**Background**

Builders of welding cells buy their robots complete and set them between fixtures of their own. They need a floor-mounted, six-axis arc welding robot for gas-shielded wire welding, delivered with its torch, wire feeder and spool holder. It must drop onto pedestals and work with cabinets that they already use.

**Goals**

- Carry 6 kg at the tool flange. Permitted moments are 11.8 N m about the roll axis, 9.8 N m about the bend axis and 5.9 N m about the twist axis.
- Reach 1,402 mm from the waist axis to the wrist centre, and work as close in as 450 mm.
- Swing at least 150° each way at the waist, and bend the wrist at least 120° each way with the torch fitted.
- Move the three main axes at 180°/s and the three wrist axes at 360°/s, or faster.
- Repeat a position within ±0.1 mm.
- Weld at 300 A and 60% duty with 1.2 mm wire, fed at up to 18 m/min from a 15 kg spool carried on the robot.
- Survive a torch collision without bending the torch.

**Constraints**

- Pedestal: four M16 screws on a 300 mm square, and two 10 mm dowels 350 mm apart on one diagonal.
- Tool flange to ISO 9409-1-40-4-M6; spools to EN ISO 544.
- 200 V three-phase servo cabinet, connected at the back of the base.
- At most 190 kg with its welding equipment, without wire.
- Spatter, dust and fumes. Welding current must not pass through structure or bearings.
- Mechanical stops on the three main axes.
- Welding cables wear, and must be changeable without opening the arm.
- 1,500 robots a year, as a middle-priced product: cost matters, but so does uptime.
- The maker machines, cuts gears, grinds, works sheet metal, coats and assembles. It buys castings, mouldings, heat treatment, electronics and standard drives from regular suppliers.

The designer's answer:

**What the shoulder must hold**

Six kilograms weigh 58.9 N, so the permitted moments put the load 166 mm from the bend axis (9.8 / 58.9) and 100 mm off the twist axis. The hard case is the arm stretched out level with that load, the torch and the feeder all aboard.

I set the shoulder 160 mm ahead of the waist axis and 430 mm up. The lower arm is 580 mm long, and the forearm runs 650 mm forward from a point 125 mm above the elbow. Reach is 160 + 580 + √(650² + 125²) = 1,402 mm. A shoulder directly over the waist would be a simpler casting, but the arm would then have to supply all 1,402 mm instead of 1,242.

That matters because the shoulder is nearly full. Its 1,000 W motor gives 4.8 N m × 120 × 0.8 = 461 N m (a 121:1 reducer gives 120 with the motor on its carrier's side), but the reducer is rated for only 410. My mass tally puts the stretched arm at 408 N m, an estimate still to be confirmed by weighing. Levers longer by 1,402 / 1,242 would make that 461.

The same margin places the welding equipment. A full spool of 15.7 kg at the elbow would add 15.7 × 9.81 × 0.58 = 89 N m, so the spool stands on the turret. The feeder does go on the elbow. It costs the shoulder some torque, but the torch cable is then only 890 mm long and crosses only the wrist axes.

All three main axes use cycloidal reducers, whose own bearings carry the links. The elbow has 500 W and the same ratio: 1.59 × 120 × 0.8 = 153 N m, rated at 152, against about 120 for forearm, wrist, torch and load held level, and an estimated 140 at the worst tilt with the elbow's housing and the feeder counted. Only 8% is spare there, so this too awaits weighing. The waist lifts nothing. Its 800 W motor drives through gears of 26 and 88 teeth and a 32.54:1 hollow reducer, 110:1 in all, for 225 N m rated and 750 peak. An estimated 360 J at full speed means about 54 kg m², so the peak torque reaches 210°/s in roughly 0.26 s.

To work close in, the elbow folds 80° below square. The wrist centre then comes to 239 mm from the shoulder, or 399 mm from the waist. The elbow's cable box reaches 137 mm to the right, across the lower arm's own width, so I crank the arm back until its middle lies about 46 mm behind the line of the axes.

The lower arm also carries the harness in a channel. Left open, walls of 8 to 12 mm give a torsion constant of about 0.08 × 10⁶ mm⁴ (sum of bt³/3). A 7 mm web under the channel closes a box of roughly 106 by 44 mm at mid-wall, and 4A²/Σ(s/t) gives 2.4 × 10⁶, less at the three 30 mm holes by which the core is held.

**Power at the wrist without its weight**

Motors at the wrist centre would save two belts. But each weighs 0.9 kg, and moving them forward from 385 and 485 mm to 650 adds 0.9 × 9.81 × (0.265 + 0.165) = 3.8 N m at the shoulder, more than it has left. So two 100 W motors lie across the forearm, one belt under each side cover. One drives the bend reducer by its belt alone. The other turns a cross shaft on the bend axis, then a mitre pair and the twist reducer. Bending the wrist therefore also turns the tool flange slightly, and the controller must correct for it with the twist motor.

Bend gives 0.318 × 51 × 0.75 = 12 N m against 9.8; twist is rated at 11 against 5.9. The mitre gears sit before their reducer, so their 0.12 mm of play at 12 mm radius, 0.57°, shrinks to about 0.01° at the flange. Shims of 0.1 to 0.9 mm set the mesh.

Roll needs a hollow reducer for the wrist wires, and its seals and grease take about 0.5 N m at the input. A 100 W motor would bring only 0.318 × 32/22 × 0.96 = 0.44 N m continuously, less than that drag alone. With 200 W I get 0.89, and what remains gives about 17 N m. I rate it at 15, against 11.8.

**Keeping the welding current outside**

The harness for motors and signals runs inside: up a 49 mm tube through the waist, behind the arm's cover and into the elbow's box. From the turret to the elbow it wears a closed sleeve, since it crosses both joints in the open. The welding lead would fit the tube too, but replacing it would mean opening every link up to the elbow. It therefore runs outside as one 80 mm² core, 3.4 A/mm² at 270 A, from an insulated post on the turret to a brass socket on the feeder. The feeder frame touches live wire, so it stands on a 15 mm laminate foot.

Four driven rolls feed π × 35 mm × 200 rpm = 22 m/min. Each spring's 61 N acts at 64 mm from the lever's pivot and the roll at 22 mm, which presses the wire with about 175 N.

The torch stands 132 mm beside the twist axis, and its neck bends 40° to bring the wire tip back onto that axis, so turning the flange leaves the tip in place. A bought shock sensor trips at 50 N. With a 244 mm lever the copper neck, 12 mm outside and 6 inside, sees 50 × 244 / 159 = 77 MPa, against a yield of 150 for half-hard tube. I bend it cold and never anneal it.

**Making and building it**

At 1,500 a year the large hollow links suit sand casting, with draft and about 3 mm of stock on most machined faces. Base and turret are grey iron, since their mass costs the shoulder nothing. The links beyond are A356, used as cast. Both reducer seats of the lower arm face left, so one clamping bores them parallel. The forearm covers are thin, identical and needed 3,000 times a year, which pays for a die casting tool. Flat covers and sheet metal brackets are laser cut; shafts, cartridges and most torch parts are turned.

Assembly goes from the base outward. The turret is lowered on with its reducer and bolted from below, then come shoulder, arm and elbow. The wrist is built on the bench, slid into the fork and pinned by two cartridges. The harness is drawn in from the base before the covers close. Welding cables, torch and spool stand come last.

**Check against the brief**

- Payload and moments: met at the wrist on rated torque, provided that the torch counts toward the 6 kg and the moments, which the buyer has yet to confirm. The shoulder, reckoned with the torch on top of the load, has only 2 N m spare. That is less than the mass tally can be trusted to, so the links must be weighed before 6 kg at full stretch is tested; more than 410 calls for a larger shoulder reducer.
- Reach 1,402 mm and 399 mm close in (450 asked): met.
- Waist ±170° (150° asked): met. Wrist bend ±140° (120° asked): met only with the torch turned 90° aside; otherwise it strikes the forearm. The torch cable also rules out some wrist poses, which the controller must avoid.
- Speeds of 210°/s, and 420 or more at the wrist (180 and 360 asked): met. The shoulder motor is closest to its limit, at 4,200 of 4,500 rpm. Lifting the stretched arm at that speed takes 408 × 3.67 / 0.8 = 1,870 W from a 1,000 W motor, so it can only be done in short moves, and is to be tested. First the motor's torque curve must show 4.25 N m at 4,200 rpm, or a larger motor is needed.
- Repeatability: to be tested.
- Welding: met on ratings, 350 A at 60% duty and 22 m/min (300 A and 18 m/min asked). Temperatures are to be tested.
- Collision: met up to the sensor's trip load; its overtravel is to be tested against the arm's stopping distance, not yet worked out.
- Pedestal, flange and spool: met, with four 18 mm holes for M16 screws on a 300 mm square and two 10 mm dowel holes 350 mm apart on a diagonal, four M6 threads on a 40 mm circle, and a 50 mm spindle for spools 103 mm wide. Cabinet: the connectors are at the back of the base, but whether they suit isn't shown; the buyer must supply pin layout and encoder protocol.
- Mass: 157 kg specified, 190 allowed. A link-by-link tally runs to 169, so it is met either way, and to be weighed.
- Current path and spatter: the current is insulated from the robot's links and bearings, met. The feeder's frame is live, but the current enters the torch cable at the socket and need not cross it. Covers, seals and filters are to be tested in service.
- Stops: fitted on all three, but unproven at the waist and missed at shoulder and elbow. At the waist a ductile pin bends in a full-speed overrun and is then renewed. Bending it 34° at 345 MPa takes 460 N m × 0.593 = 273 J of the 360, so the steel's hardening and the motor's push must still be reckoned, and the pin thickened if it falls short. The shoulder and elbow buffers take only about 21 J, an overrun at teaching speed, so the controller must stop a faster one. If it fails to, the arm can break past them and crush someone, so before release both joints must get stops that halt the loaded arm from full speed. For these I have yet to work out the energy at each joint with its motor still driving, the travel that takes it up, and the force that the castings can bear.
- Cable changes from outside: met, and needed. Safe bending of these cables: missed. At the ends of travel the welding lead flexes on 45 and 58 mm radius where 70 and 94 are usual, and the torch cable on 18 instead of 37. Both are wearing parts, but a live cable bent so tightly can split, burn someone or arc to the arm, so both must be re-laid before release in wider loops, clear of the arm, that keep the usual radius in every pose the controller allows. Their lengths, holders and paths have yet to be worked out through the whole travel of the joints they cross. The model still has the tight cable runs, and it still lacks the full-speed stops at shoulder and elbow.
- Cost: not costed; prices for drives and castings are needed. Uptime: open until the lives of reducers, belts and cables are worked out.

The controller must also keep feeder and cable hook off the base when the arm is fully back and the elbow raised. The encoder battery is changed yearly.

design.py (build123d, millimetres) builds the pieces and their assembly, and ends with product, the parts list, where each made piece names the folder of its shop programs. Its other words: bodies: what moves as one, the first standing still; joins: how the copies of a body hold; joints: a tree, each at 0 in the pose drawn; stops: copies that meet at the end of a range; couples: gears, screws, belts and cables; springs: their two ends; cables: drawn only; order: each copy with the way it comes from, and how far; show: about six seconds of the product at work; stands: false if it is held, hung or bolted down; mounted: what a wall, door or bench holds; yearly: how many are made in a year; spec: the ratings, loads, sizes and flows of such a product; drives: what moves each axis; tools: tool points with their payload; unit: two parts of one bought reducer or screw; harnesses: wires and cables with their ends, holds and runs, cut to length; tolerances: datums, sizes and fits that matter, by piece. Part 1 of 7:

FILE: design.py
"""Six-axis arc welding robot: 6 kg payload, 1,402 mm reach, with torch, wire feeder and spool.

Each link is drawn in a frame of its own: x forward, y to the robot's left, z up.
"""
import functools
import math
from bisect import bisect
from itertools import accumulate
from typing import NamedTuple

from build123d import *


# ---------------------------------------------------------------- axes and pose
SHOULDER_X, SHOULDER_Z = 160, 430
ARM_LENGTH, ROLL_Z, WRIST_X, FLANGE_X = 580, 125, 650, 100
LEAN, RISE, BEND = 42, 30, 106  # lower arm back from upright, forearm above level, wrist down
FEEDER_Z, FEEDER_TILT, FEED_X = 197, 8, -38
TORCH_Z, TOOL_POINT, NECK_ANGLE = 132, 400, 40  # the wire tip lies on the twist axis
NECK_CORNER = TOOL_POINT - TORCH_Z / math.tan(math.radians(NECK_ANGLE))
ANCHOR_REACH = 21  # the anchor screws go so far below the base, into the cell's steel pedestal

BASE = TURRET = Pos(0, 0, ANCHOR_REACH) * Rot(0, 0, -90)
ARM = TURRET * Pos(SHOULDER_X, 0, SHOULDER_Z) * Rot(0, -LEAN, 0)
ELBOW = ARM * Pos(0, 0, ARM_LENGTH) * Rot(0, LEAN - RISE, 0)
FOREARM = ELBOW * Pos(0, 0, ROLL_Z)
FORK = FOREARM * Pos(WRIST_X, 0, 0)
WRIST = FORK * Rot(0, BEND, 0)
TOOL = WRIST * Pos(FLANGE_X, 0, 0)
DECK = Pos(0, 0, FEEDER_Z) * Rot(0, -FEEDER_TILT, 0)  # top of the feeder bracket, on the elbow
FEEDER = ELBOW * DECK
FEED = FEEDER * Pos(FEED_X, 0, 0)  # midway between the two pairs of feed rolls
NOZZLE = TOOL * Pos(NECK_CORNER, 0, TORCH_Z) * Rot(0, 90 + NECK_ANGLE, 0)

FRONT, BACK, LEFT, RIGHT = Vector(1, 0, 0), Vector(-1, 0, 0), Vector(0, 1, 0), Vector(0, -1, 0)
UP, DOWN, ORIGIN = Vector(0, 0, 1), Vector(0, 0, -1), Vector(0, 0, 0)
CUT = Mode.SUBTRACT

# ---------------------------------------------------------------- shop standards
PITCH = {3: 0.5, 4: 0.7, 5: 0.8, 6: 1, 8: 1.25, 10: 1.5, 12: 1.75, 16: 2}
CLEARANCE = {3: 3.4, 4: 4.5, 5: 5.5, 6: 6.6, 8: 9, 10: 11, 16: 18}
CAP_HEAD = {3: (5.5, 2.5), 4: (7, 3), 5: (8.5, 4), 6: (10, 5), 8: (13, 6), 10: (16, 8), 12: (18, 10), 16: (24, 14)}  # ISO 4762: head, key
DRAFT, END_DRAFT, STOCK, LEAD_IN = 1.5, 1.1, 3, 0.5
GATE_STOCK = 7
RAMP, RAMP_ANGLE = 2.5, 20  # the lead-in of a bore that an O-ring enters
COVER_T = 2
TIGHT, EASY = 0.012, 0.1  # a bearing's housing (N7) and a located bore's play
SLIDING, PILOT_PLAY = 0.02, 0.016  # an outer ring's play in its H7 seat, and an h6 pilot's
KEYS = {2: (0.8, 1), 4: (1.5, 1.8), 5: (2, 2.3), 6: (2.5, 2.8)}  # DIN 6885, by width: the key and the hub's keyway above the shaft
PIN_D, PIN_DEPTH = 4, 5  # the dowels that clock a joint stand this deep in each half
ZERO_D, WRIST_ZERO_D = 6, 3  # each axis has two reamed holes, which take the zeroing pin or gauge at its origin
WASHER_T = 1.6
PORT_PITCH = 1  # the grease ports are M10x1, for DIN 906 plugs and DIN 71412 nipples


class Holes(NamedTuple):
    """Like holes, from points on a face that looks toward out. spot: diameter and height of a counterbore above them."""
    points: list
    out: Vector
    d: float
    depth: float
    kind: str = "drilled"  # or "tapped" (blind), "tapped through", "reamed", "passage" (it ends in the drill's point)
    spot: tuple = ()
    fine: float = 0  # the pitch of a fine thread

    @property
    def pitch(self):
        return self.fine or PITCH[self.d]


class Seat(NamedTuple):
    """A stepped bore from a point on a face: (diameter, depth) for each step. stock: the metal cleared above that face."""
    at: tuple
    out: Vector
    steps: list
    stock: float = STOCK + 1
    sealed: float = 0  # the diameter of the step that an O-ring enters


class Flat(NamedTuple):
    """A milled face or pocket floor: an outline on a plane, cleared to the height stock toward out."""
    on: Plane
    out: Vector
    circles: list
    stock: float = STOCK + 1


class Clip(NamedTuple):
    """A cushioned clip round a bundle of diameter d, screwed to a face that looks toward out."""
    at: tuple
    along: Vector
    out: Vector
    d: float

    @property
    def foot(self):
        loop = self.d / 2 + CLIP_T
        return Vector(self.at) - self.out * loop - self.out.cross(self.along) * (loop + CLIP_TAB)

    @property
    def place(self):
        return Plane(self.foot, x_dir=self.along, z_dir=self.out).location


class Saddle(NamedTuple):
    """A holder with a screw on each side of the welding cable, on a cover that looks to the right. height: of the cable's axis."""
    seat: Vector
    along: Vector
    span: float
    height: float

    @property
    def at(self):
        return self.seat + RIGHT * self.height

    @property
    def feet(self):
        return [self.seat + RIGHT.cross(self.along) * (hand * self.span / 2) for hand in (-1, 1)]

    @property
    def place(self):
        return Plane(self.seat, x_dir=self.along, z_dir=RIGHT).location


def facing(at, out, x_dir=None):
    """The plane through a point that looks toward out."""
    return Plane(at, x_dir=x_dir or (LEFT if abs(out.X) > 1e-6 else FRONT), z_dir=out)


def side(y):
    """The plane of a side view (x, z) at y."""
    return Plane.XZ.offset(-y)


def level(z):
    return Plane.XY.offset(z)


def slant(degrees):
    """A direction in the side view, leaning forward from upright."""
    return Vector(math.sin(math.radians(degrees)), 0, math.cos(math.radians(degrees)))


def spread(plane, points):
    return [plane.from_local_coords(p[:2]) for p in points]


def polar(radius, degrees):
    return radius * math.cos(math.radians(degrees)), radius * math.sin(math.radians(degrees))


def bolt_circle(at, out, pitch_d, count, start=None):
    """Evenly spaced points, half a step off the axes unless start is given."""
    start = 180 / count if start is None else start
    return spread(facing(at, out), [polar(pitch_d / 2, start + k * 360 / count) for k in range(count)])


def oblong(u0, u1, v0, v1, r):
    """The corner circles of a rounded rectangle."""
    return [(u0 + r, v0 + r, r), (u1 - r, v0 + r, r), (u1 - r, v1 - r, r), (u0 + r, v1 - r, r)]


def grown(circles, by):
    return [(u, v, r + by) for u, v, r in circles]


def mirrored(circles, *middle):
    """The circles of a symmetric outline, from those of its half."""
    return [*circles, *middle, *((-u, v, r) for u, v, r in circles[::-1])]


def radial_holes(x, z, radius, angles, *sizes):
    """One hole at each angle round an axis along x, counted from below."""
    ways = [Vector(0, *polar(1, a - 90)) for a in angles]
    return [Holes([Vector(x, 0, z) + way * radius], way, *sizes) for way in ways]


def grease_way(at, out, d, length):
    """An M10x1 port for the grease gun, and the passage behind it."""
    port = Holes([at], out, 10, 10, "tapped", fine=PORT_PITCH)
    start = port.depth + 2.5 * port.pitch
    return [port, Holes([at - out * start], out, d, length - start, "passage")]


# ---------------------------------------------------------------- bought drives
class Servo(NamedTuple):
    square: float
    length: float
    flange: float
    pilot: float
    bolt_circle: float
    bolt: int
    shaft: tuple  # diameter, length, key width
    cap: tuple  # encoder cap: diameter, length
    socket: tuple  # midway between the power and the encoder socket
    spacing: float = 28  # from the encoder socket to the power socket


class Cycloid(NamedTuple):
    carrier_d: float
    case_d: float
    flange_d: float
    flange: tuple  # from, to; measured from the carrier's face
    length: float
    bore: float
    case_bolts: tuple  # circle, count, thread
    carrier_bolts: tuple
    ratio: float
    face_ring: float  # bore of the O-ring in the carrier's face, inside its bolts

    @property
    def spigot_ring(self):
        """Bore and height of the O-ring on the case."""
        return round(self.case_d - 2 * GLAND_DEPTH), self.flange[1] + 8


SERVO_PILOT_H = 3
WAIST_SERVO = Servo(100, 114, 10, 95, 115, 8, (19, 36, 6), (76, 20), (56, 8, -80))
SHOULDER_SERVO = Servo(130, 162, 12, 110, 145, 8, (22, 55, 6), (104, 26), (71, -28, -45), -28)
ELBOW_SERVO = Servo(86, 132, 8, 80, 100, 6, (16, 35, 5), (74, 20), (49, 0, -98))
WRIST_SERVO = Servo(60, 82, 6, 50, 70, 4, (8, 24, 2), (44, 20), (24, 0, -72), 18)
ROLL_SERVO = WRIST_SERVO._replace(length=110, shaft=(11, 25, 4), socket=(24, 0, -100))  # twice the torque, for the drag of a sealed hollow reducer
# The carriers' bolts stand on one even circle, and the J2 and J3 cases are ordered tapped
WAIST_RV = Cycloid(150, 182, 222, (25, 49), 63, 67, (208, 8, 8), (118, 8, 10), 32.54, 85)
SHOULDER_RV = Cycloid(135, 160, 190, (24, 48), 68, 37, (175, 16, 8), (88, 8, 10), 121, 60)
ELBOW_RV = Cycloid(105, 124, 145, (20, 40), 60, 27, (135, 16, 6), (62, 6, 10), 121, 42)
WAVE_RATIO = 50
WAVE_D, WAVE_LENGTH, WAVE_FACE, WAVE_PILOT = 70, 22, 24, 30  # flat strain-wave unit, size 20
WAVE_CASE_BOLTS, WAVE_OUTER_BOLTS, WAVE_INNER_BOLTS = (62, 6), (38, 8), (17, 6)
ROLL_UNIT_D, ROLL_UNIT_FLANGE, ROLL_UNIT_FACE, ROLL_UNIT_PILOT = 110, 25, 42, 56  # hollow strain-wave unit, size 25
ROLL_CASE_BOLTS, ROLL_OUTPUT_BOLTS, ROLL_INPUT_D, ROLL_BORE = (102, 12), (68, 8), 38, 29
WAVE_HUB, WAVE_BORE, BEND_BORE, WAVE_RING, WAVE_PIN_AT = 10, 12, 20, 52, (0, 18.5)
SHAFT_D, KEY_W, KEY_LENGTH = 8, 2, 8
SMALL_BEARING, BEND_BEARING, ROLL_BEARING, GEAR_BEARING = (8, 19, 6), (30, 42, 7), (90, 115, 13), (65, 85, 10)
NOSE_BEARING = (8, 16, 5)  # inside the bend reducer's bore
TUBE_SEAL, SHOULDER_SEAL, ELBOW_SEAL = (55, 68, 8), (35, 50, 8), (25, 35, 6)
# Grease enters a gallery under each cycloidal reducer's carrier, passes its discs and cranks, and leaves by a plug on the far side
WAIST_GALLERY, SHOULDER_GALLERY, ELBOW_GALLERY = (78, 3), (57, 7), (40, 6)  # diameter, depth
WAVE_SEAL, FLANGE_SEAL = (50, 55, 3), (45, 52, 4)
CORD, GLAND_DEPTH, GLAND_W = 2, 1.5, 2.7  # O-rings are squeezed by a quarter
BUFFER_D, BUFFER_H = 30, 25

# ---------------------------------------------------------------- cable clips
CLIP_T, CLIP_TAB, CLIP_W = 1.5, 6, 12
MAIN_BUNDLE, ARM_BUNDLE, TUB_BUNDLE, WRIST_BUNDLE, WELD_CABLE = 17, 15, 9, 7, 14
LOOP_BORE, LOOP_D = 20, 27  # the conduit over the welding cable's loop at the elbow
SADDLE_SPAN = 42
SADDLE, LOOP_SADDLE, CLEAT = (SADDLE_SPAN, WELD_CABLE / 2 + CLIP_T), (SADDLE_SPAN, LOOP_D / 2 + CLIP_T), (22, 19)  # between the screws; height of the cable's axis
CLEAT_W, CLEAT_CAP = 16, 11
CLINCH_HOLE = 6.4
VENT_SLOTS, VENT_PITCH, VENT_SLOT, VENT_FILTER = 7, 10, (8, 5), (70, 13, 1)
BASE_CLIP = Clip((-130, 0, 28), FRONT, DOWN, MAIN_BUNDLE)
WAIST_CLIP = Clip((0, -48, 238), RIGHT, UP, MAIN_BUNDLE)
TUB_CLIP = Clip((52, 25, 222), LEFT, UP, TUB_BUNDLE)
TURRET_CLIP = Clip((78, -134, 256), slant(30), RIGHT, ARM_BUNDLE)
ARM_LOW_CLIP = Clip((-45, -148, 160), slant(-12), RIGHT, ARM_BUNDLE)
ARM_HIGH_CLIP = Clip((-45, -148, 425), slant(12), RIGHT, ARM_BUNDLE)
ELBOW_CLIP = Clip((45, -109, 107), slant(18), RIGHT, ARM_BUNDLE)
ROLL_CLIP = Clip((-30, 0, ROLL_Z), BACK, RIGHT, WRIST_BUNDLE)
FOREARM_CLIP = Clip((306, 0, 0), FRONT, RIGHT, WRIST_BUNDLE)


class Mouth(NamedTuple):
    """The notch by which the sleeved harness leaves a cable box along way. A rubber block closes it, from start past the clip."""
    clip: Clip
    way: Vector
    half: float
    start: float
    cover_y: float

    @property
    def notch(self):
        return [(-4, 20 - self.half, 20), (60, 18 - self.half, 20), (60, self.half - 18, 20), (-4, self.half - 20, 20)]

    def plane(self, past):
        return facing(Vector(self.clip.at) + self.way * past, self.way, RIGHT)


MOUTH_SEAL_T, SEAL_NIP, LIP_NIP = 20, 1.8, 0.5  # a rubber block, and a thin lip, are so much larger all round than their cast openings


def clip_holes(*clips):
    return Holes([c.foot for c in clips], clips[0].out, 5, 10, "tapped")


# ---------------------------------------------------------------- base
ANCHOR_SQUARE, FOOT_H, FOOT_R = 300, 28, 36
DRUM_R, DRUM_H, DRUM_WALL = 155, 160, 11
BASE_UNDER, WAIST_Z = 50, 67  # underside of the floor, and the reducer's seat in it
BOX_BACK, BOX_HALF, BOX_H = -295, 90, 132
WELL, WELL_H = oblong(-274, -192, -53, 53, 14), 164
WELL_X = (WELL[0][0] + WELL[1][0]) / 2
TUBE_D, TUBE_BORE, TUBE_TOP = TUBE_SEAL[0], 49, 178
TUBE_BOLTS = (72, 4)
ANCHORS = Holes(bolt_circle((0, 0, FOOT_H - 2), UP, ANCHOR_SQUARE * math.sqrt(2), 4), UP, CLEARANCE[16], FOOT_H - 2, spot=(36, 4))
ANCHOR_WASHER = (17, 30, 0, 3)
WAIST_CARRIER_HOLES = Holes(bolt_circle((0, 0, BASE_UNDER), DOWN, *WAIST_RV.carrier_bolts[:2]), DOWN, CLEARANCE[10], WAIST_Z - BASE_UNDER)
TUBE_TAPS = Holes(bolt_circle((0, 0, BASE_UNDER), DOWN, *TUBE_BOLTS), DOWN, 5, 10, "tapped")
PLATE_TAPS = Holes([Vector(BOX_BACK, y, z) for y in (-75, 75) for z in (20, 116)], BACK, 5, 10, "tapped")
LID_TAPS = Holes([Vector(WELL_X + x, y, WELL_H) for x in (-22, 22) for y in (-48, 48)], UP, 4, 9, "tapped")
# The dog meets the stop pin's sleeve at 171 degrees. In an overrun at full speed and load (360 J) the ductile pin bends 34 degrees in its pocket:
# it halts the turret in 5 degrees more, with under 28 kN on the dog, and is then renewed
STOP_AT, STOP_D, STOP_DEPTH, STOP_HEIGHT = Vector(-171, 0, 115), 20, 35, 38
STOP_SOCKET = Holes([STOP_AT], UP, STOP_D, STOP_DEPTH, "reamed")
STOP_POCKET = oblong(STOP_AT.X - 15.5, STOP_AT.X + 15.5, -30, 30, 11)
STOP_SLEEVE = (STOP_D - 0.4, 30, 0, 36)
WAIST_INLET = grease_way(Vector(DRUM_R + 1.3, 0, 57.5), FRONT, 8, 122)  # level with the floor
WAIST_RISER = Holes([Vector(WAIST_GALLERY[0] / 2 - 4, 0, WAIST_Z - WAIST_GALLERY[1])], UP, 6, 6, "passage")
WAIST_ZERO_Z = 148
BASE_ZERO = Holes([Vector(DRUM_R, 0, WAIST_ZERO_Z)], FRONT, ZERO_D, 11, "reamed")
BASE_DOWELS = Holes(bolt_circle(ORIGIN, DOWN, 350, 2, 45), DOWN, 10, 12, "reamed")  # for the pedestal's two dowels
TRAY_D, TRAY_Z = 314, 7  # the harness's slack turn lies on this tray
TRAY_TAPS = Holes(bolt_circle((0, 0, TRAY_Z), DOWN, TRAY_D - 12, 4), DOWN, 4, 10, "tapped")
EARTH_TAP = Holes([Vector(-212, y, 19) for y in (-34, 34)], UP, 5, 11, "tapped")
EARTH_RING_T, LOCK_WASHER_T = 0.8, 0.6
BASE_DRAINS = Holes(bolt_circle((0, 0, 62), UP, 250, 4), UP, 6.6, 16)  # it is screwed down by these for machining
BASE_CUTS = [
    Flat(level(0), DOWN, oblong(-310, 200, -200, 200, 12)),
    Seat(ORIGIN, DOWN, [(TRAY_D + 2, TRAY_Z)], 0), TRAY_TAPS, BASE_DOWELS,
    Seat((0, 0, BASE_UNDER), DOWN, [(144, 0), (TUBE_D + 2 * GLAND_W, GLAND_DEPTH)]),
    WAIST_CARRIER_HOLES, TUBE_TAPS,
    Seat((0, 0, WAIST_Z + 3), UP, [(176, 0), (WAIST_RV.carrier_d, 3), (WAIST_GALLERY[0], 3 + WAIST_GALLERY[1]), (TUBE_D, 21)]),
    Flat(level(WELL_H), UP, grown(WELL, 3)),
    LID_TAPS, Flat(level(STOP_AT.Z), UP, STOP_POCKET, BOX_H + 2 - STOP_AT.Z), STOP_SOCKET,
    *(Flat(level(BOX_H / 2 - way.Z), way, oblong(BOX_BACK - 28, BOX_BACK, -106, 106, 11), BOX_H / 2 + 5) for way in (UP, DOWN))]
BASE_JIG_HOLES = [PLATE_TAPS, EARTH_TAP, BASE_ZERO, clip_holes(BASE_CLIP), *WAIST_INLET, WAIST_RISER]
SOCKETS_AT = [(-36, 34), (-36, 98)]  # y, z: power below, signals above
SOCKET_HOLE, SOCKET_BOLTS = 42, (56, 4)  # MIL-C-5015, shell 28
GAS_INLET_AT = (36, 66)
BULKHEAD_D, PLATE_T = 16, 3
BOARD_OUTLINE, BOARD_T, BOARD_GAP = oblong(-28, 28, -38, 38, 3), 1.6, 8
BOARD_SOCKETS, BOARD_INLET = [(-5, y) for y in range(-25, 26, 10)], (-21, 0)
CELL_X = 17
CELL_HOLDER_HOLES = [(CELL_X, -8.5), (CELL_X, 8.5)]
BOARD_HOLES = [(x, y) for x in (-23, 23) for y in (-33, 33)]

# ---------------------------------------------------------------- turret
RIM_R, RIM_Z, RIM_TOP = 176, 163, 183
TUB_R, TUB_TOP, TUB_WALL, TOP_COVER_CORNER = 156, 288, 7, (40, -80)
NOSE_CENTRE, TUB_NOSE = 45, [(250, -12), (390, 80)]  # height, overhang in front
SHOULDER_R, COLUMN_Y, SHOULDER_MOTOR_Y, SHOULDER_SEAT_Y = 95, -50, 8, -28
TUB_CORNER, COLUMN_FACE = (58, -62), SHOULDER_MOTOR_Y + STOCK  # where the cable box's roof meets the column; the column's left face
TUB_SEAL_T, TUB_SEAL_GAP, TUB_LEADS = 3, 1.5, [(118, 53, 6.5), (138, 53, 4)]  # x, y, hole: the shoulder motor's two leads
TURRET_BOX = [(-66, 204, 14), (72, 202, 14), (98, 222, 14), (98, 266, 14), (56, 284, 14), (-66, 280, 14)]
TURRET_BOX_Y = -170
TURRET_MOUTH = Mouth(TURRET_CLIP, TURRET_CLIP.along, 22, 18, TURRET_BOX_Y)
TURRET_STUD_AT = (0, 268)
# Screwed through the cover into the casting, these take the pull of the two welding cables off their lugs
SUPPLY_CLEAT, LEAD_CLEAT = (Saddle(Vector(x, TURRET_BOX_Y - COVER_T, z), FRONT, *CLEAT) for x, z in ((-72, TURRET_STUD_AT[1]), (105, 233)))
GEAR_MODULE, GEAR_TEETH, PINION_TEETH, GEAR_W, GEAR_BACKLASH = 1.5, 88, 26, 14, 0.08
GEAR_Z, GEAR_ROOF, WAIST_MOTOR_Z, GEAR_BOLTS = 137, 154, 172, (82, 6)
PINION_X = -GEAR_MODULE * (GEAR_TEETH + PINION_TEETH) / 2
WAIST_CASE_Z = WAIST_Z + WAIST_RV.flange[1]
DOG_X, DOG_Z, DOG_T, DOG_FOOT, DOG_LUG = 165, 169, 17, (54, 13), (22, 29)  # foot and lug: width, height; the foot is let into the rim
SHOULDER_ZERO_R = 108
POST_Y, POST_T = 165, 8
WAIST_CASE_TAPS = Holes(bolt_circle((0, 0, WAIST_CASE_Z), DOWN, *WAIST_RV.case_bolts[:2]), DOWN, 8, 18, "tapped")
DOG_TAPS = Holes([Vector(DOG_X, y, DOG_Z) for y in (-18.5, 18.5)], DOWN, 8, 16, "tapped through")
TURRET_ZERO = Holes([Vector(SHOULDER_X, COLUMN_Y + 2, SHOULDER_Z + SHOULDER_ZERO_R)], RIGHT, ZERO_D, 52, "reamed")
WAIST_MOTOR_TAPS = Holes(bolt_circle((PINION_X, 0, WAIST_MOTOR_Z), UP, WAIST_SERVO.bolt_circle, 4), UP, 8, 12, "tapped")
TOP_COVER_TAPS = Holes(spread(level(TUB_TOP), [*(polar(TUB_R - 9, a) for a in (78, 118, 152, 208)), (-40, -70), (30, -70)]), UP, 4, 9, "tapped")
SHOULDER_CARRIER_HOLES = Holes(bolt_circle((SHOULDER_X, -10, SHOULDER_Z), LEFT, *SHOULDER_RV.carrier_bolts[:2]), LEFT, CLEARANCE[10], 18)
SHOULDER_MOTOR_TAPS = Holes(bolt_circle((SHOULDER_X, SHOULDER_MOTOR_Y, SHOULDER_Z), LEFT, SHOULDER_SERVO.bolt_circle, 4), LEFT, 8, 16, "tapped")
TURRET_COVER_SCREWS = Holes(spread(side(TURRET_BOX_Y), [(-70, 202), (-72, 222), (46, 289), (66, 198)]), RIGHT, 4, 9, "tapped")
CLEAT_SCREWS = TURRET_COVER_SCREWS._replace(points=[foot + LEFT * COVER_T for foot in SUPPLY_CLEAT.feet + LEAD_CLEAT.feet])
TURRET_COVER_TAPS = TURRET_COVER_SCREWS._replace(points=TURRET_COVER_SCREWS.points + CLEAT_SCREWS.points)
POST_TAPS = Holes(spread(side(POST_Y), [(x, z) for x in (-95, -40) for z in (212, 270)]), LEFT, 8, 14, "tapped", (30, STOCK + 1))
TURRET_GREASE = Holes([Vector(-20, 70, WAIST_MOTOR_Z + STOCK), Vector(40, 60, WAIST_MOTOR_Z + STOCK)], UP, 8, 21, "tapped through")  # outlets
SHOULDER_INLET = grease_way(Vector(SHOULDER_X - SHOULDER_R - 0.6, SHOULDER_SEAT_Y + 5.5, SHOULDER_Z), BACK, 5, SHOULDER_R + 1 - SHOULDER_GALLERY[0] / 2)
TURRET_CUTS = [
    Seat((0, 0, WAIST_CASE_Z), DOWN, [(240, 0), (WAIST_RV.case_d + EASY, GEAR_ROOF - WAIST_CASE_Z),
                                      (GEAR_BEARING[1] - 2 * TIGHT, GEAR_ROOF + GEAR_BEARING[2] - WAIST_CASE_Z),
                                      (80, GEAR_ROOF + GEAR_BEARING[2] + 1 - WAIST_CASE_Z), (TUBE_SEAL[1], 60)],  # clear of the inner ring
         GATE_STOCK, WAIST_RV.case_d + EASY),
    WAIST_CASE_TAPS, Flat(level(DOG_Z), DOWN, oblong(149, 192, -DOG_FOOT[0] / 2, DOG_FOOT[0] / 2, 7), 8), DOG_TAPS,
    Flat(level(TUB_TOP), UP, oblong(-TUB_R - 4, TOP_COVER_CORNER[0] + 4, TOP_COVER_CORNER[1] - 4, TUB_R + 4, 11), 16), TOP_COVER_TAPS,
    Flat(level(WAIST_MOTOR_Z), UP, oblong(PINION_X - 52, PINION_X + 52, -52, 52, 11)),
    Seat((PINION_X, 0, WAIST_MOTOR_Z), UP, [(WAIST_SERVO.pilot, SERVO_PILOT_H + GLAND_DEPTH), (48, 40)], 0),
    Flat(side(TURRET_BOX_Y), RIGHT, grown(TURRET_BOX, 1)), TURRET_COVER_TAPS,
    Seat((SHOULDER_X, COLUMN_Y, SHOULDER_Z), RIGHT, [(198, 0), (164, 19), (SHOULDER_RV.carrier_d, 22), (SHOULDER_GALLERY[0], 22 + SHOULDER_GALLERY[1]),
                                                     (SHOULDER_SEAL[1], 22 + SHOULDER_GALLERY[1] + SHOULDER_SEAL[2]), (40, 41)]),
    Seat((SHOULDER_X, SHOULDER_MOTOR_Y, SHOULDER_Z), LEFT, [(180, 0), (SHOULDER_SERVO.pilot, 18)]),
    SHOULDER_CARRIER_HOLES, SHOULDER_MOTOR_TAPS, POST_TAPS]
TURRET_JIG_HOLES = [WAIST_MOTOR_TAPS, TURRET_ZERO, clip_holes(WAIST_CLIP, TUB_CLIP), clip_holes(TURRET_CLIP), *SHOULDER_INLET]

# ---------------------------------------------------------------- lower arm
LOW_HUB_R, LOW_HUB_Y, HIGH_HUB_R, HIGH_HUB_Y = 99, -108, 77, -82
ELBOW_SEAT_Y = -10
LOW_SEAT_Y, HIGH_SEAT_Y = SHOULDER_SEAT_Y - SHOULDER_RV.flange[1], ELBOW_SEAT_Y - ELBOW_RV.flange[1]
# height; inner and outer face, to the right; back and front; fullness
ARM_ROWS = [(-10, 82, 100, -86, 88, 6), (50, 81, 120, -97, 76, 6), (90, 82, 150, -101, 50, 6), (130, 84, 165, -103, 27, 6),
            (190, 86, 165, -104, 14, 6), (300, 86, 165, -105, 12, 6), (400, 82, 165, -107, 14, 6), (455, 72, 164, -103, 22, 6),
            (495, 58, 142, -92, 38, 6), (535, 55, 104, -78, 58, 6), (590, 56, 76, -64, 64, 6)]
ARM_COVER_Y, CHANNEL_FLOOR = -160, -99
CHANNEL = [(-18, 85, 26), (72, 175, -80), (72, 425, -80), (-16, 505, 26), (-66, 466, 17), (-66, 110, 16)]
# Under the cover a web closes the arm to a box, for stiffness in torsion; the box's core is held through three holes in it
WEB_Y, ARM_WALL, WEB_HOLES, WEB_HOLE_D = -138, 7, [(-45, z) for z in (200, 290, 380)], 30
ARM_WEB = [(CHANNEL_FLOOR + 1, 88), (WEB_Y, 126, 30), (WEB_Y, 452, 30), (CHANNEL_FLOOR + 1, 496)]
ARM_ROOM, ARM_ROOM_Y = oblong(-93, 3, 132, 446, 18), -94
ELBOW_ZERO_AT, ZERO_PAD_Y = (10, -90), -44
ARM_COVER = [(-90, 120, 7), (0, 150, 7), (0, 447, 7), (-92, 452, 7)]
ARM_COVER_TAPS = Holes(spread(side(ARM_COVER_Y), [*ARM_COVER, (-91, 295), (0, 295)]), RIGHT, 4, 9, "tapped")
LOW_HUB_HOLES = Holes(bolt_circle((0, LOW_HUB_Y + 8, 0), RIGHT, *SHOULDER_RV.case_bolts[:2]), RIGHT, CLEARANCE[8], 24, spot=(17, 60))
HIGH_HUB_HOLES = Holes(bolt_circle((0, HIGH_HUB_Y + 8, ARM_LENGTH), RIGHT, *ELBOW_RV.case_bolts[:2]), RIGHT, CLEARANCE[6], 24, spot=(13, 63))
ARM_BUFFER_TAPS = Holes([Vector(32, -100, 155), Vector(30, -80, 468)], FRONT, 8, 12, "tapped")
BACK_BUFFER_TAP = Holes([Vector(-104, -100, 140)], BACK, 8, 12, "tapped")
SUNK_BUFFER_TAP = Holes([Vector(-73.5, -88, 506)], slant(-75), 8, 12, "tapped")  # the elbow's box lands on this buffer
ARM_ZEROS = [Holes([Vector(0, -82, SHOULDER_ZERO_R)], LEFT, ZERO_D, 11, "reamed"),
             Holes([Vector(ELBOW_ZERO_AT[0], ZERO_PAD_Y + 1, ARM_LENGTH + ELBOW_ZERO_AT[1])], LEFT, ZERO_D, 13, "reamed")]
LOW_GREASE = Holes([Vector(x, LOW_HUB_Y + 1, -12) for x in (-40, 40)], RIGHT, 8, 8, "tapped through", (16, 4))  # the upper one is the outlet
HIGH_GREASE = Holes([Vector(x, HIGH_HUB_Y + 1, ARM_LENGTH + 12) for x in (-27, 27)], RIGHT, 8, 8, "tapped through", (16, 4))
ARM_CUTS = [
    Flat(side(ARM_COVER_Y), RIGHT, oblong(-115, 45, 95, 480, 12), 7),
    ARM_COVER_TAPS,
    Seat((0, LOW_SEAT_Y, 0), LEFT, [(202, 0), (SHOULDER_RV.case_d, 22)], 5, SHOULDER_RV.case_d),
    Seat((0, HIGH_SEAT_Y, ARM_LENGTH), LEFT, [(160, 0), (ELBOW_RV.case_d, 22)], ZERO_PAD_Y - HIGH_SEAT_Y + GATE_STOCK, ELBOW_RV.case_d)]
ARM_EARTH_TAP = Holes([Vector(-70, WEB_Y - 2, 245)], RIGHT, 5, 11, "tapped")  # no motor's earth reaches this link
ARM_HOLDER_TAPS = Holes([Vector(-60, -87, 170), Vector(-60, -84, 390)], LEFT, 6, 11, "tapped through")  # for the user's cable holders
ARM_JIG_HOLES = [ARM_EARTH_TAP, ARM_HOLDER_TAPS, ARM_BUFFER_TAPS, BACK_BUFFER_TAP, SUNK_BUFFER_TAP, *ARM_ZEROS, clip_holes(ARM_LOW_CLIP, ARM_HIGH_CLIP)]

# ---------------------------------------------------------------- elbow
ELBOW_R, ELBOW_EDGE_Y, ELBOW_MOTOR_Y = 75, -28, 22
BARREL_R, BARREL_FRONT = 69, 175
# height; back and front; right and left; fullness of the right and of the left half
ELBOW_NECK_ROWS = [(-46, -50, 54, -25, 29, 8, 8), (-24, -65, 71, -28, 33, 8, 8), (0, -72, 81, -30, 36, 7, 6), (22, -71, 93, -33, 41, 5.5, 5), (42, -64, 116, -38, 48, 4.5, 4.2),
                   (58, -52, 142, -44, 54, 4, 3.6), (80, -24, 154, -44, 61, 4, 3.6), (100, 14, 154, -44, 64, 4, 3.6), (122, 66, 150, -44, 62, 4, 3)]
# The head flows from the cable box into the barrel. Its chin lands on the lower arm's upper buffer.
# x; bottom and top; left and right; fullness of the left and of the right half
ELBOW_HEAD_ROWS = [(56, 88, 170, -22, 100, 2, 3), (64, 73, 190, -52, 120, 2, 3.5), (82, 55, 202, -67, 132, 2, 4), (108, 43, 209, -70, 136, 2, 4),
                   (128, 41, 211, -71, 137, 2, 4.5), (138, 44, 209, -71, 132, 2, 4.5), (143, 49, 203, -71, 104, 2, 3.2), (151, 53, 198, -70.5, 81, 2, 2.3),
                   (162, 55, 195, -70, 71.5, 2, 2.05), (173, 57.5, 192.5, -67.5, 67.5, 2, 2)]
ELBOW_ROOM_ROWS = [(66, 86, 176, -36, 104, 2, 3.5), (74, 72, 188, -53, 119, 2, 3.8), (88, 59, 195, -61, 126, 2, 4), (108, 50, 199, -63, 129, 2, 4),
                   (124, 48, 201, -63.5, 129, 2, 4.4), (133, 51, 199, -63, 124, 2, 4.4)]
ELBOW_BOX = [(-64, 134, 14), (6, 100, 14), (123, 81, 14), (123, 198, 14), (-64, 172, 14)]
ELBOW_BOX_Y, ELBOW_BOX_LEFT, ELBOW_BOX_EDGE, ELBOW_WALL = -137, 30, 15, 7
ELBOW_MOUTH = Mouth(ELBOW_CLIP, -ELBOW_CLIP.along, 26, 14, ELBOW_BOX_Y)
BRACKET_T = 3
ROLL_SEAT_X, SLEEVE_PILOT, SLEEVE_SCREW_X, SLEEVE_SCREWS = 147, 124, 163, (0, 120, 240)
ROLL_MOTOR_AT, LEDGE_Y = Vector(104, -49, ROLL_Z + 18), -119
ROLL_BELT_X = 118
BOLT_RING, BOLT_RING_Y = (42, 79, 0, 4), 4  # a steel ring spreads the carrier bolts' load on the casting
ELBOW_CARRIER_HOLES = Holes(bolt_circle((0, BOLT_RING_Y, 0), LEFT, *ELBOW_RV.carrier_bolts[:2]), LEFT, CLEARANCE[10], BOLT_RING_Y - ELBOW_SEAT_Y)
ELBOW_ZERO = Holes([Vector(ELBOW_ZERO_AT[0], 10, ELBOW_ZERO_AT[1])], LEFT, ZERO_D, 50, "reamed")
ELBOW_MOTOR_TAPS = Holes(bolt_circle((0, ELBOW_MOTOR_Y, 0), LEFT, ELBOW_SERVO.bolt_circle, 4), LEFT, 6, 14, "tapped")
ELBOW_COVER_TAPS = Holes(spread(side(ELBOW_BOX_Y), [(-68, 136), (-68, 174), (126, 200), (126, 79)]), RIGHT, 5, 11, "tapped")
LEDGE_TAPS = Holes([Vector(121, LEDGE_Y, ROLL_MOTOR_AT.Z + z) for z in (-18, 18)], RIGHT, 5, 11, "tapped")
ROLL_CASE_TAPS = Holes(bolt_circle((ROLL_SEAT_X, 0, ROLL_Z), FRONT, *ROLL_CASE_BOLTS), FRONT, 4, 14, "tapped through")
DECK_FACE = Plane(DECK * Pos(0, 0, -BRACKET_T))
DECK_SCREWS = [(x, y) for x in (-50, 70) for y in (-104, -72)]
DECK_TAPS = Holes(spread(DECK_FACE, DECK_SCREWS), DECK_FACE.z_dir, 6, 11, "tapped")
GROMMET_D, GROMMET_BORE = 25, 11  # the plugs pass the bare hole; the split grommet then closes round the leads
FEEDER_PORT = Holes(spread(DECK_FACE, [(114, -88)]), DECK_FACE.z_dir, GROMMET_D, 12)
MOTOR_PORT = Holes([Vector(-25, ELBOW_BOX_LEFT, 158)], LEFT, GROMMET_D, 9)
SLEEVE_HOLES = radial_holes(SLEEVE_SCREW_X, ROLL_Z, BARREL_R - 1, SLEEVE_SCREWS, CLEARANCE[5], 7, "drilled", (10, 6))
SPARE_PORTS = [Holes([Vector(-81, -10, 143), Vector(-78.9, -110, 143)], BACK, 8, 10, "tapped through"),
               *grease_way(Vector(143, -110, 143), FRONT, 7, 31.5)]  # it is screwed down by these for machining
ELBOW_CUTS = [
    Flat(side(ELBOW_BOX_Y), RIGHT, grown(ELBOW_BOX, 8)), ELBOW_COVER_TAPS,
    Flat(side(LEDGE_Y), RIGHT, oblong(100, 130, ROLL_MOTOR_AT.Z - 40, ROLL_MOTOR_AT.Z + 40, 7), 20), LEDGE_TAPS,
    Seat((0, ELBOW_EDGE_Y, 0), RIGHT, [(158, 0), (128, 15), (ELBOW_RV.carrier_d, 18), (ELBOW_GALLERY[0], 18 + ELBOW_GALLERY[1]),
                                       (ELBOW_SEAL[1], 18 + ELBOW_GALLERY[1] + ELBOW_SEAL[2]), (30, 35)], 24),
    Seat((0, ELBOW_MOTOR_Y, 0), LEFT, [(120, 0), (ELBOW_SERVO.pilot, ELBOW_MOTOR_Y - BOLT_RING_Y)], 30),
    ELBOW_CARRIER_HOLES, ELBOW_MOTOR_TAPS, MOTOR_PORT,
    Seat((BARREL_FRONT, 0, ROLL_Z), FRONT, [(154, 0), (SLEEVE_PILOT, 25), (ROLL_UNIT_D, BARREL_FRONT - ROLL_SEAT_X), (60, 47)], GATE_STOCK),
    ROLL_CASE_TAPS,
    Flat(DECK_FACE, DECK_FACE.z_dir, oblong(-100, 160, -150, 45, 12), 7), DECK_TAPS, FEEDER_PORT]
NECK_HOLLOW, NECK_HOLLOW_Y = [(40, 66, 7), (-10, 48, 7), (36, 36, 7)], 26  # it leaves two ribs that meet under the barrel
BARREL_PAD, BARREL_PAD_Y = oblong(86, 120, 116, 154, 8), 77  # for the user's cable holder
BARREL_PAD_TAPS = Holes([Vector(103, BARREL_PAD_Y, z) for z in (126, 144)], LEFT, 5, 8, "tapped")
ELBOW_INLET = grease_way(Vector(-ELBOW_R, ELBOW_SEAT_Y + 5.5, 0), BACK, 5, ELBOW_R + 0.3 - ELBOW_GALLERY[0] / 2)
ELBOW_JIG_HOLES = [clip_holes(ELBOW_CLIP, ROLL_CLIP), ELBOW_ZERO, BARREL_PAD_TAPS, *ELBOW_INLET]
# The saddles are screwed from outside into nuts that are clinched in the covers, on either side of the harness.
WELD_LOW_CLIP = Saddle(Vector(-45, ARM_COVER_Y - COVER_T, 170), slant(-8), *SADDLE)
WELD_HIGH_CLIP = Saddle(Vector(-49, ARM_COVER_Y - COVER_T, 355), slant(32), *LOOP_SADDLE)
WELD_ELBOW_CLIP = Saddle(Vector(12, ELBOW_BOX_Y - COVER_T, 152), slant(16), *LOOP_SADDLE)
# Rows of breathing slots in the covers, each backed by a filter: x, z and slope
TURRET_VENTS, ARM_VENTS, ELBOW_VENTS = [(5, 206, 0)], [(-45, 190, 8)], [(27, 114, -24), (118, 135, 90)]

# ---------------------------------------------------------------- forearm
CUFF_R, CUFF_BACK, CUFF_SCREW_X, CUFF_FLOOR = 66, 258, 269, 280
CUFF_SCREWS = range(0, 360, 45)
CHEEK_IN, CHEEK_WEB, CHEEK_OUT, FORK_ROOT = 41, 47, 56, 544
FOREARM_SIDE = [(288, -22, 12), (345, -16, 30), (450, -16, 30), (WRIST_X, 0, 41), (450, 16, 30), (345, 16, 30), (288, 22, 12)]
SHELL = [(304, -24, 14), *FOREARM_SIDE[1:-1], (304, 24, 14)]
SHELL_H, SHELL_R, SHELL_WALL, SHELL_SEAT = 14, 11, 2.5, 9
SHELL_SCREWS = [*((x, s * z) for x, z in ((310, 30), (417, 38), (556, 35)) for s in (-1, 1)), (WRIST_X + 31, 0)]
BEND_MOTOR_X, TWIST_MOTOR_X, MOTOR_PLATE_Y = 385, 485, 42
MOTOR_PLATE, MOTOR_PLATE_T = oblong(-47, 47, -30, 30, 6), 4
MOTOR_PLATE_SLOTS = [(x, z) for x in (-40, 40) for z in (-22, 22)]
CARTRIDGE_D, CARTRIDGE_FACE, CARTRIDGE_BOLTS = BEND_BEARING[0], 51, (39, 4)
# The mitre cartridge pilots in the right cheek on a step, whose shoulder keeps the floating 6806 bearing off the cheek
CARTRIDGE_STEP_D, CARTRIDGE_STEP_AT = 32, 39.5
BELT_WAY, BELT_WAY_DEPTH = oblong(520, WRIST_X, -19, 19, 9), 3  # sunk in each cheek, under the belt
SHELL_TAPS = [Holes(spread(side(way.Y * CHEEK_OUT), SHELL_SCREWS), way, 4, 8, "tapped") for way in (LEFT, RIGHT)]
MOTOR_PLATE_TAPS = [Holes([Vector(at + x, way.Y * MOTOR_PLATE_Y, z) for x, z in MOTOR_PLATE_SLOTS], way, 4, 9, "tapped through")
                    for at, way in ((BEND_MOTOR_X, LEFT), (TWIST_MOTOR_X, RIGHT))]
BEND_OUTPUT_HOLES = Holes(bolt_circle((WRIST_X, CHEEK_WEB, 0), LEFT, *WAVE_OUTER_BOLTS), LEFT, CLEARANCE[4], CHEEK_WEB - CHEEK_IN)
CHEEK_TAPS = Holes(bolt_circle((WRIST_X, -CHEEK_WEB, 0), RIGHT, *CARTRIDGE_BOLTS), RIGHT, 3, CHEEK_WEB - CHEEK_IN, "tapped through")
CUFF_HOLES = radial_holes(CUFF_SCREW_X, 0, CUFF_R - 7.5, CUFF_SCREWS, CLEARANCE[6], 14.5, "drilled", (11, 8.5))
CUFF_PIN_D, CUFF_PIN_R, ROLL_ZERO_ANGLE, BEND_ZERO_Z = 3, 41.5, 112.5, 32
CUFF_PIN = Holes([Vector(CUFF_FLOOR, 0, CUFF_PIN_R)], BACK, CUFF_PIN_D, PIN_DEPTH + 1, "reamed")
FOREARM_ZEROS = [*radial_holes(CUFF_SCREW_X, 0, CUFF_R, [ROLL_ZERO_ANGLE], WRIST_ZERO_D, 6, "reamed"),
                 Holes([Vector(WRIST_X, -CHEEK_OUT, BEND_ZERO_Z)], RIGHT, WRIST_ZERO_D, CHEEK_OUT - CHEEK_IN, "reamed")]
FOREARM_CUTS = [
    Flat(level(-50), UP, oblong(FORK_ROOT, WRIST_X + 60, -CHEEK_IN, CHEEK_IN, 11), 100),
    *(cut for way, at, pilot in ((LEFT, BEND_MOTOR_X, CARTRIDGE_D), (RIGHT, TWIST_MOTOR_X, CARTRIDGE_STEP_D)) for cut in (
        Flat(side(way.Y * CHEEK_OUT), way, oblong(288, 705, -60, 60, 12), 10),
        Flat(side(way.Y * MOTOR_PLATE_Y), way, oblong(at - 52, at + 52, -32, 32, 7), CHEEK_OUT - MOTOR_PLATE_Y),
        Flat(side(way.Y * (CHEEK_OUT - BELT_WAY_DEPTH)), way, BELT_WAY, BELT_WAY_DEPTH),
        Seat((WRIST_X, way.Y * CHEEK_OUT, 0), way, [(49, CHEEK_OUT - CHEEK_WEB), (pilot, CHEEK_OUT - CHEEK_IN + 1)], 0))),
    *SHELL_TAPS, *MOTOR_PLATE_TAPS, BEND_OUTPUT_HOLES, CHEEK_TAPS,
    Seat((CUFF_BACK, 0, 0), BACK, [(138, 0), (ROLL_BEARING[0], CUFF_FLOOR - CUFF_BACK)], GATE_STOCK), *CUFF_HOLES]
FOREARM_JIG_HOLES = [clip_holes(FOREARM_CLIP), CUFF_PIN, *FOREARM_ZEROS]

# ---------------------------------------------------------------- wrist
WRIST_R, WRIST_HALF, NOSE_R, NOSE_X, WRIST_RING_R, RING_X = 41, 40, 38, 82, 42, 89
# The hub flows into a round shoulder (x; half width and half height; fullness). The nose steps in below it, and out again to carry the ring.
WRIST_ROWS = [(1, 42, 40.6, 8), (14, 42, 40.9, 5.5), (27, 41.8, 41, 3.3), (37, 41.2, 41, 2.3), (43, 40.7, 40.8, 2), (45, 37, 37, 2)]
NOSE_RIM_R, NOSE_STEP_X = 41, 74
BEND_SEAT_Y, TWIST_SEAT_X = CHEEK_IN - WAVE_FACE, 55
MITRE_MODULE, MITRE_TEETH, MITRE_FACE, MITRE_BACKLASH, MITRE_ROOT, MITRE_BACK = 1.5, 16, 5, 0.06, 1.1, 17
SHIM_T = 0.5  # under each mitre cartridge's flange, chosen from 0.1 to 0.9 in steps of 0.05 to set the mesh
SHAFT_END, PULLEY_AT = 64.5, 55  # from the wrist centre
BELT_PITCH, BELT_W, BELT_T, BELT_CORD = 5, 9, 1.7, 0.57  # HTD 5M
PULLEY_W, PULLEY_FLANGE, GROOVE_R, GROOVE_DEPTH, TOOTH_R = 11, 1, 1.6, 2.2, 0.48
FLANGE_SPIGOT, FLANGE_GRIP = (16, 2.5), 0.06  # a motor pulley's second flange is pressed on, up to the teeth
WRIST_TEETH, ROLL_MOTOR_TEETH, ROLL_INPUT_TEETH, ROLL_PULLEY_HUB = 16, 22, 32, 5
BEND_CASE_TAPS = Holes(bolt_circle((0, BEND_SEAT_Y, 0), LEFT, *WAVE_CASE_BOLTS), LEFT, 3, 7, "tapped")
TWIST_CASE_TAPS = Holes(bolt_circle((TWIST_SEAT_X, 0, 0), FRONT, *WAVE_CASE_BOLTS), FRONT, 3, 7, "tapped")

NOSE_TAPS = Holes(bolt_circle((CHEEK_WEB, 0, 0), FRONT, *CARTRIDGE_BOLTS), FRONT, 3, 7, "tapped")
# Filler and vent of the mitre gears' chamber, and of the twist reducer's, on the side toward the forearm
WRIST_GREASE = [Holes([Vector(x, y, -z) for y in pair], DOWN, 5, depth, "tapped through", (10, 6))
                for x, pair, z, depth in ((0, (-18, -3), 40, 7.5), (50, (-9, 9), 35, 13.5))]
WRIST_CUTS = [
    *WRIST_GREASE,
    Seat((0, WRIST_HALF, 0), LEFT, [(89, 0), (WAVE_D, WRIST_HALF - BEND_SEAT_Y)]), BEND_CASE_TAPS,
    Seat((0, -WRIST_HALF, 0), RIGHT, [(89, 0), (BEND_BEARING[1] - TIGHT, 8), (38, 13)]),
    Seat((NOSE_X, 0, 0), FRONT, [(92, 0), (WAVE_D, NOSE_X - TWIST_SEAT_X), (49, NOSE_X - CHEEK_WEB),
                                 (CARTRIDGE_STEP_D + 0.5, NOSE_X - CARTRIDGE_STEP_AT + 1), (CARTRIDGE_D, NOSE_X - 10)], GATE_STOCK)]
WRIST_JIG_HOLES = [TWIST_CASE_TAPS, NOSE_TAPS, Holes([Vector(0, -WRIST_HALF, BEND_ZERO_Z)], RIGHT, WRIST_ZERO_D, 6, "reamed")]
TOOL_BOLTS, TOOL_PILOT, DOWEL_D, DOWEL_DEPTH, DOWEL_AT = (40, 4), 25, 6, 8, (0, -20)  # ISO 9409-1-40-4-M6

# ---------------------------------------------------------------- torch, feeder and spool
ADAPTOR_R, ADAPTOR_H, ADAPTOR_FLAT = 26, 36, 21
TORCH_BRACKET_W, CLAMP_FOOT = 30, 98
TORCH_BRACKET = [(10, 22, 1), (32, 22, 1), (40, 55, -7), (96, 66, 4), (96, 94, 4), (41, 97, 1), (33, 89, -7), (17, 74, 8)]
BRACKET_SCREWS_X, CLAMP_SCREWS_X, PINCH_SCREWS_X = (15.5, 26.5), (49, 59.5), (30, 70)
BRACKET_PINS, CLAMP_PINS = [(13, 7.5), (29, -7.5)], [(43.5, -4.5), (65, -4.5)]  # x, y
CLAMP_FROM, CLAMP_TO, CLAMP_R, CLAMP_BORE, CLAMP_SLIT = 25, 75, 27, 40, 2
CLAMP_SCREW_Y, PINCH_Z = -8, 104
SENSOR_END, NOSE_THREAD, NOSE_THREAD_FROM, NOSE_END, NUT_END, NUT_SCREW_X, NUT_SCREW_ANGLE = 147, 24, 157, 168, 189, 152, 45
# The union nut draws the neck's 7:24 cone into the sensor's brass socket; the gas seal sits on the pilot behind it
CONE_D, CONE_FROM, CONE_TO, CONE_TAPER, NECK_PILOT, NECK_PILOT_END = 11, 146, 164, 7 / 24, 10, 134
HOLDER_END, HOLDER_R, HOLDER_FLAT, BUSH_END = 177, 9.5, 8.5, 185
NECK_RING = (round(NECK_PILOT + 2 * (GLAND_DEPTH - CORD)), 140)
NECK_D, NECK_WALL, NECK_R, NECK_START, NECK_END = 12, 3, 80, 161, 103  # the conductor; it ends 103 past the corner
# The conductor is half-hard tube (R250, yield 150 MPa or more) and is never annealed: it is screwed into the holder, whose plain mouth
# takes the bending past the thread. The 50 N that trip the shock sensor give 76 MPa there
ROOT_THREAD_END = NECK_START + 10
SLEEVING_D, JACKET_D, JACKET_START, JACKET_END = 14, 16, 180, 90
WIRE_Y, WIRE_Z, BOOT_ROOT, BOOT_END = -10, 120, 85, 232
FEEDER_FEET = [(-102, -40), (-102, 55), (40, 55)]
DECK_SIZE = (-190, 90, -116, 80)
DECK_SKIRT, DECK_APRON, APRON_FROM = 16, 18, 48
HOOK_Y, HOOK_W, HOOK_FROM, HOOK_TO, HOOK_R, HOOK_ANGLE, HOOK_TAIL = -10, 50, -150, -278, 32, 130, 16
HOOK_T, HOOK_SCREWS = 4, [(-170, HOOK_Y + y) for y in (-14, 14)]
SPOOL_AT, SPOOL_Y, SPOOL_R, SPOOL_W, SPINDLE_D = (-175, 448), 194, 140, 103, 50  # the spindle suits an EN ISO 544 spool
SPINDLE_BOLTS, SPINDLE_THREAD = (40, 4), 24
HOOD_R, HOOD_DEPTH, HOOD_T = 162, 108, 2
GUIDE_Y, GUIDE_Z = SPOOL_Y + SPOOL_W / 2, SPOOL_AT[1] - 80  # the wire leaves backward from under the coil
GUIDE_BEND_X, GUIDE_BEND_R, GUIDE_TAB_HALF, GUIDE_TAB_TAIL = -326, 12, 18, 79
GUIDE_X = GUIDE_BEND_X - GUIDE_BEND_R - POST_T
POST = [(-135, 208, 16), (-38, 208, 16), (-38, 340, 16), (*SPOOL_AT, 38), (-312, 388, 10), (-312, 348, 10), (-200, 285, -45)]

# ---------------------------------------------------------------- wire feeder
# An open frame on an insulating foot. A pinion drives the two lower rolls, and each of these the roll above it: 22 m of wire a minute at 200 rpm.
FOOT_T, FOOT_SINK, FRAME_HALF, FRAME_TOP = 15, 10, 90, 130
FRAME_LEFT, FRAME_PARTING, FRAME_WEB, FRAME_RIM, FRAME_RIGHT = 18, 15, 12, -22, -28
FRAME_OUTLINE = mirrored([(66, FOOT_T + 1, 4), (FRAME_HALF - 1, 88, 4), (FRAME_HALF - 1, 112, 4)])
FRAME_POCKET = mirrored([(58, 31, 6), (74, 88, 5), (74, 140, 5)])
FRAME_WINDOW = mirrored([(53, 34, 6), (68, 84, 6), (44, 84, 6)], (0, 84, -30))
FRAME_WAIST = [(FRAME_RIM - 1, 28), (0, 42, 10), (0, 74, 10), (FRAME_RIM - 1, 90)]  # y, z: the legs are cut back between foot and lugs
FEED_TEETH, FEED_GEAR_W, FEED_HUB, FEED_BORE, FEED_ROLL_GRIP = 24, 9, (24, 20), 12, 0.04
FEED_ROLL_R, FEED_ROLL_W, FEED_ROLL_RISE = GEAR_MODULE * FEED_TEETH / 2, 10, 30  # the lower rolls stand 30 degrees above the pinion
FEED_ROLL_X, PINION_DROP = polar(2 * FEED_ROLL_R, FEED_ROLL_RISE)
FEED_SHAFT_Z, FEED_GEAR_Y = WIRE_Z - FEED_ROLL_R - PINION_DROP, WIRE_Y + FEED_HUB[1] - FEED_ROLL_W / 2
WIRE_D, WIRE_GROOVE = 1.2, 0.5  # the wire parts the rolls by 0.2
AXLE_D, AXLE_THREAD, AXLE_PLAY = 8, (6, 11), 0.1  # ISO 7379 shoulder screws; the play at each end of a hub
LEVER_T, PIVOT_X, PIVOT_Z, STUD_X, LEVER_TOP = 12, 9, 156, 73, 144
COLUMN_RIGHT = FEED_GEAR_Y - FEED_HUB[1]
LEVER_Y = COLUMN_RIGHT - AXLE_PLAY - LEVER_T / 2
FRAME_COLUMN = mirrored([(4, 114, 3.5), (15.5, 140, -8), (PIVOT_X, PIVOT_Z, 7.5)])
# The springs give 61 N at the levers' tails, and 175 N on the wire
SPRING_WIRE, SPRING_D, SPRING_COILS, SPRING_FREE, SPRING_FITTED, SPRING_WASHER = 1.4, 10, 5, 22, 17, (5.3, 10, 0, 1)
STUD_LENGTH, STUD_DEPTH, KNOB_D, KNOB_H = 50, 10, 18, 24
GUIDE_D, GUIDE_BORE, GUIDE_LENGTH, GUIDE_FUNNEL = 5, 2, 36, 3.4
OUTLET_FACE, OUTLET_R, OUTLET_THREAD = FRAME_HALF + 24, 13, 16
FEED_MOTOR_Y, FEED_MOTOR_TILT, WORM_OFFSET, GEARBOX_PILOT, GEARBOX_BOLTS = 49, 25, 30, 24, (40, 3)
VALVE_X, VALVE_Y, VALVE_HALF, VALVE_PLATE = 107, 34, 12, 3
FRAME_TAPS = Holes([Vector(x, y, FOOT_T) for x in (-48, 48) for y in (-14, 4)], DOWN, 5, 11, "tapped through")
GEARBOX_HOLES = Holes(bolt_circle((0, FRAME_WEB + 1.5, FEED_SHAFT_Z), RIGHT, *GEARBOX_BOLTS, 90), RIGHT, CLEARANCE[5], FRAME_LEFT - FRAME_WEB - 1.5, spot=(10, 2))
AXLE_TAPS = Holes([Vector(x, FEED_GEAR_Y + AXLE_PLAY, WIRE_Z - FEED_ROLL_R) for x in (FEED_ROLL_X, -FEED_ROLL_X)], RIGHT, AXLE_THREAD[0], 13, "tapped through", (19, STOCK))
PIVOT_TAPS = Holes([Vector(x, COLUMN_RIGHT, PIVOT_Z) for x in (PIVOT_X, -PIVOT_X)], RIGHT, AXLE_THREAD[0], 13, "tapped")
STUD_TAPS = Holes([Vector(x, LEVER_Y, FRAME_TOP) for x in (STUD_X, -STUD_X)], UP, 5, STUD_DEPTH + 2, "tapped")
DOOR_TAPS = Holes([Vector(x, FRAME_RIGHT, WIRE_Z) for x in (-82, 82)], RIGHT, 4, 8, "tapped")
OUTLET_TAPS = Holes([Vector(FRAME_HALF, WIRE_Y + y, 101) for y in (-6, 6)], FRONT, 5, 11, "tapped through")
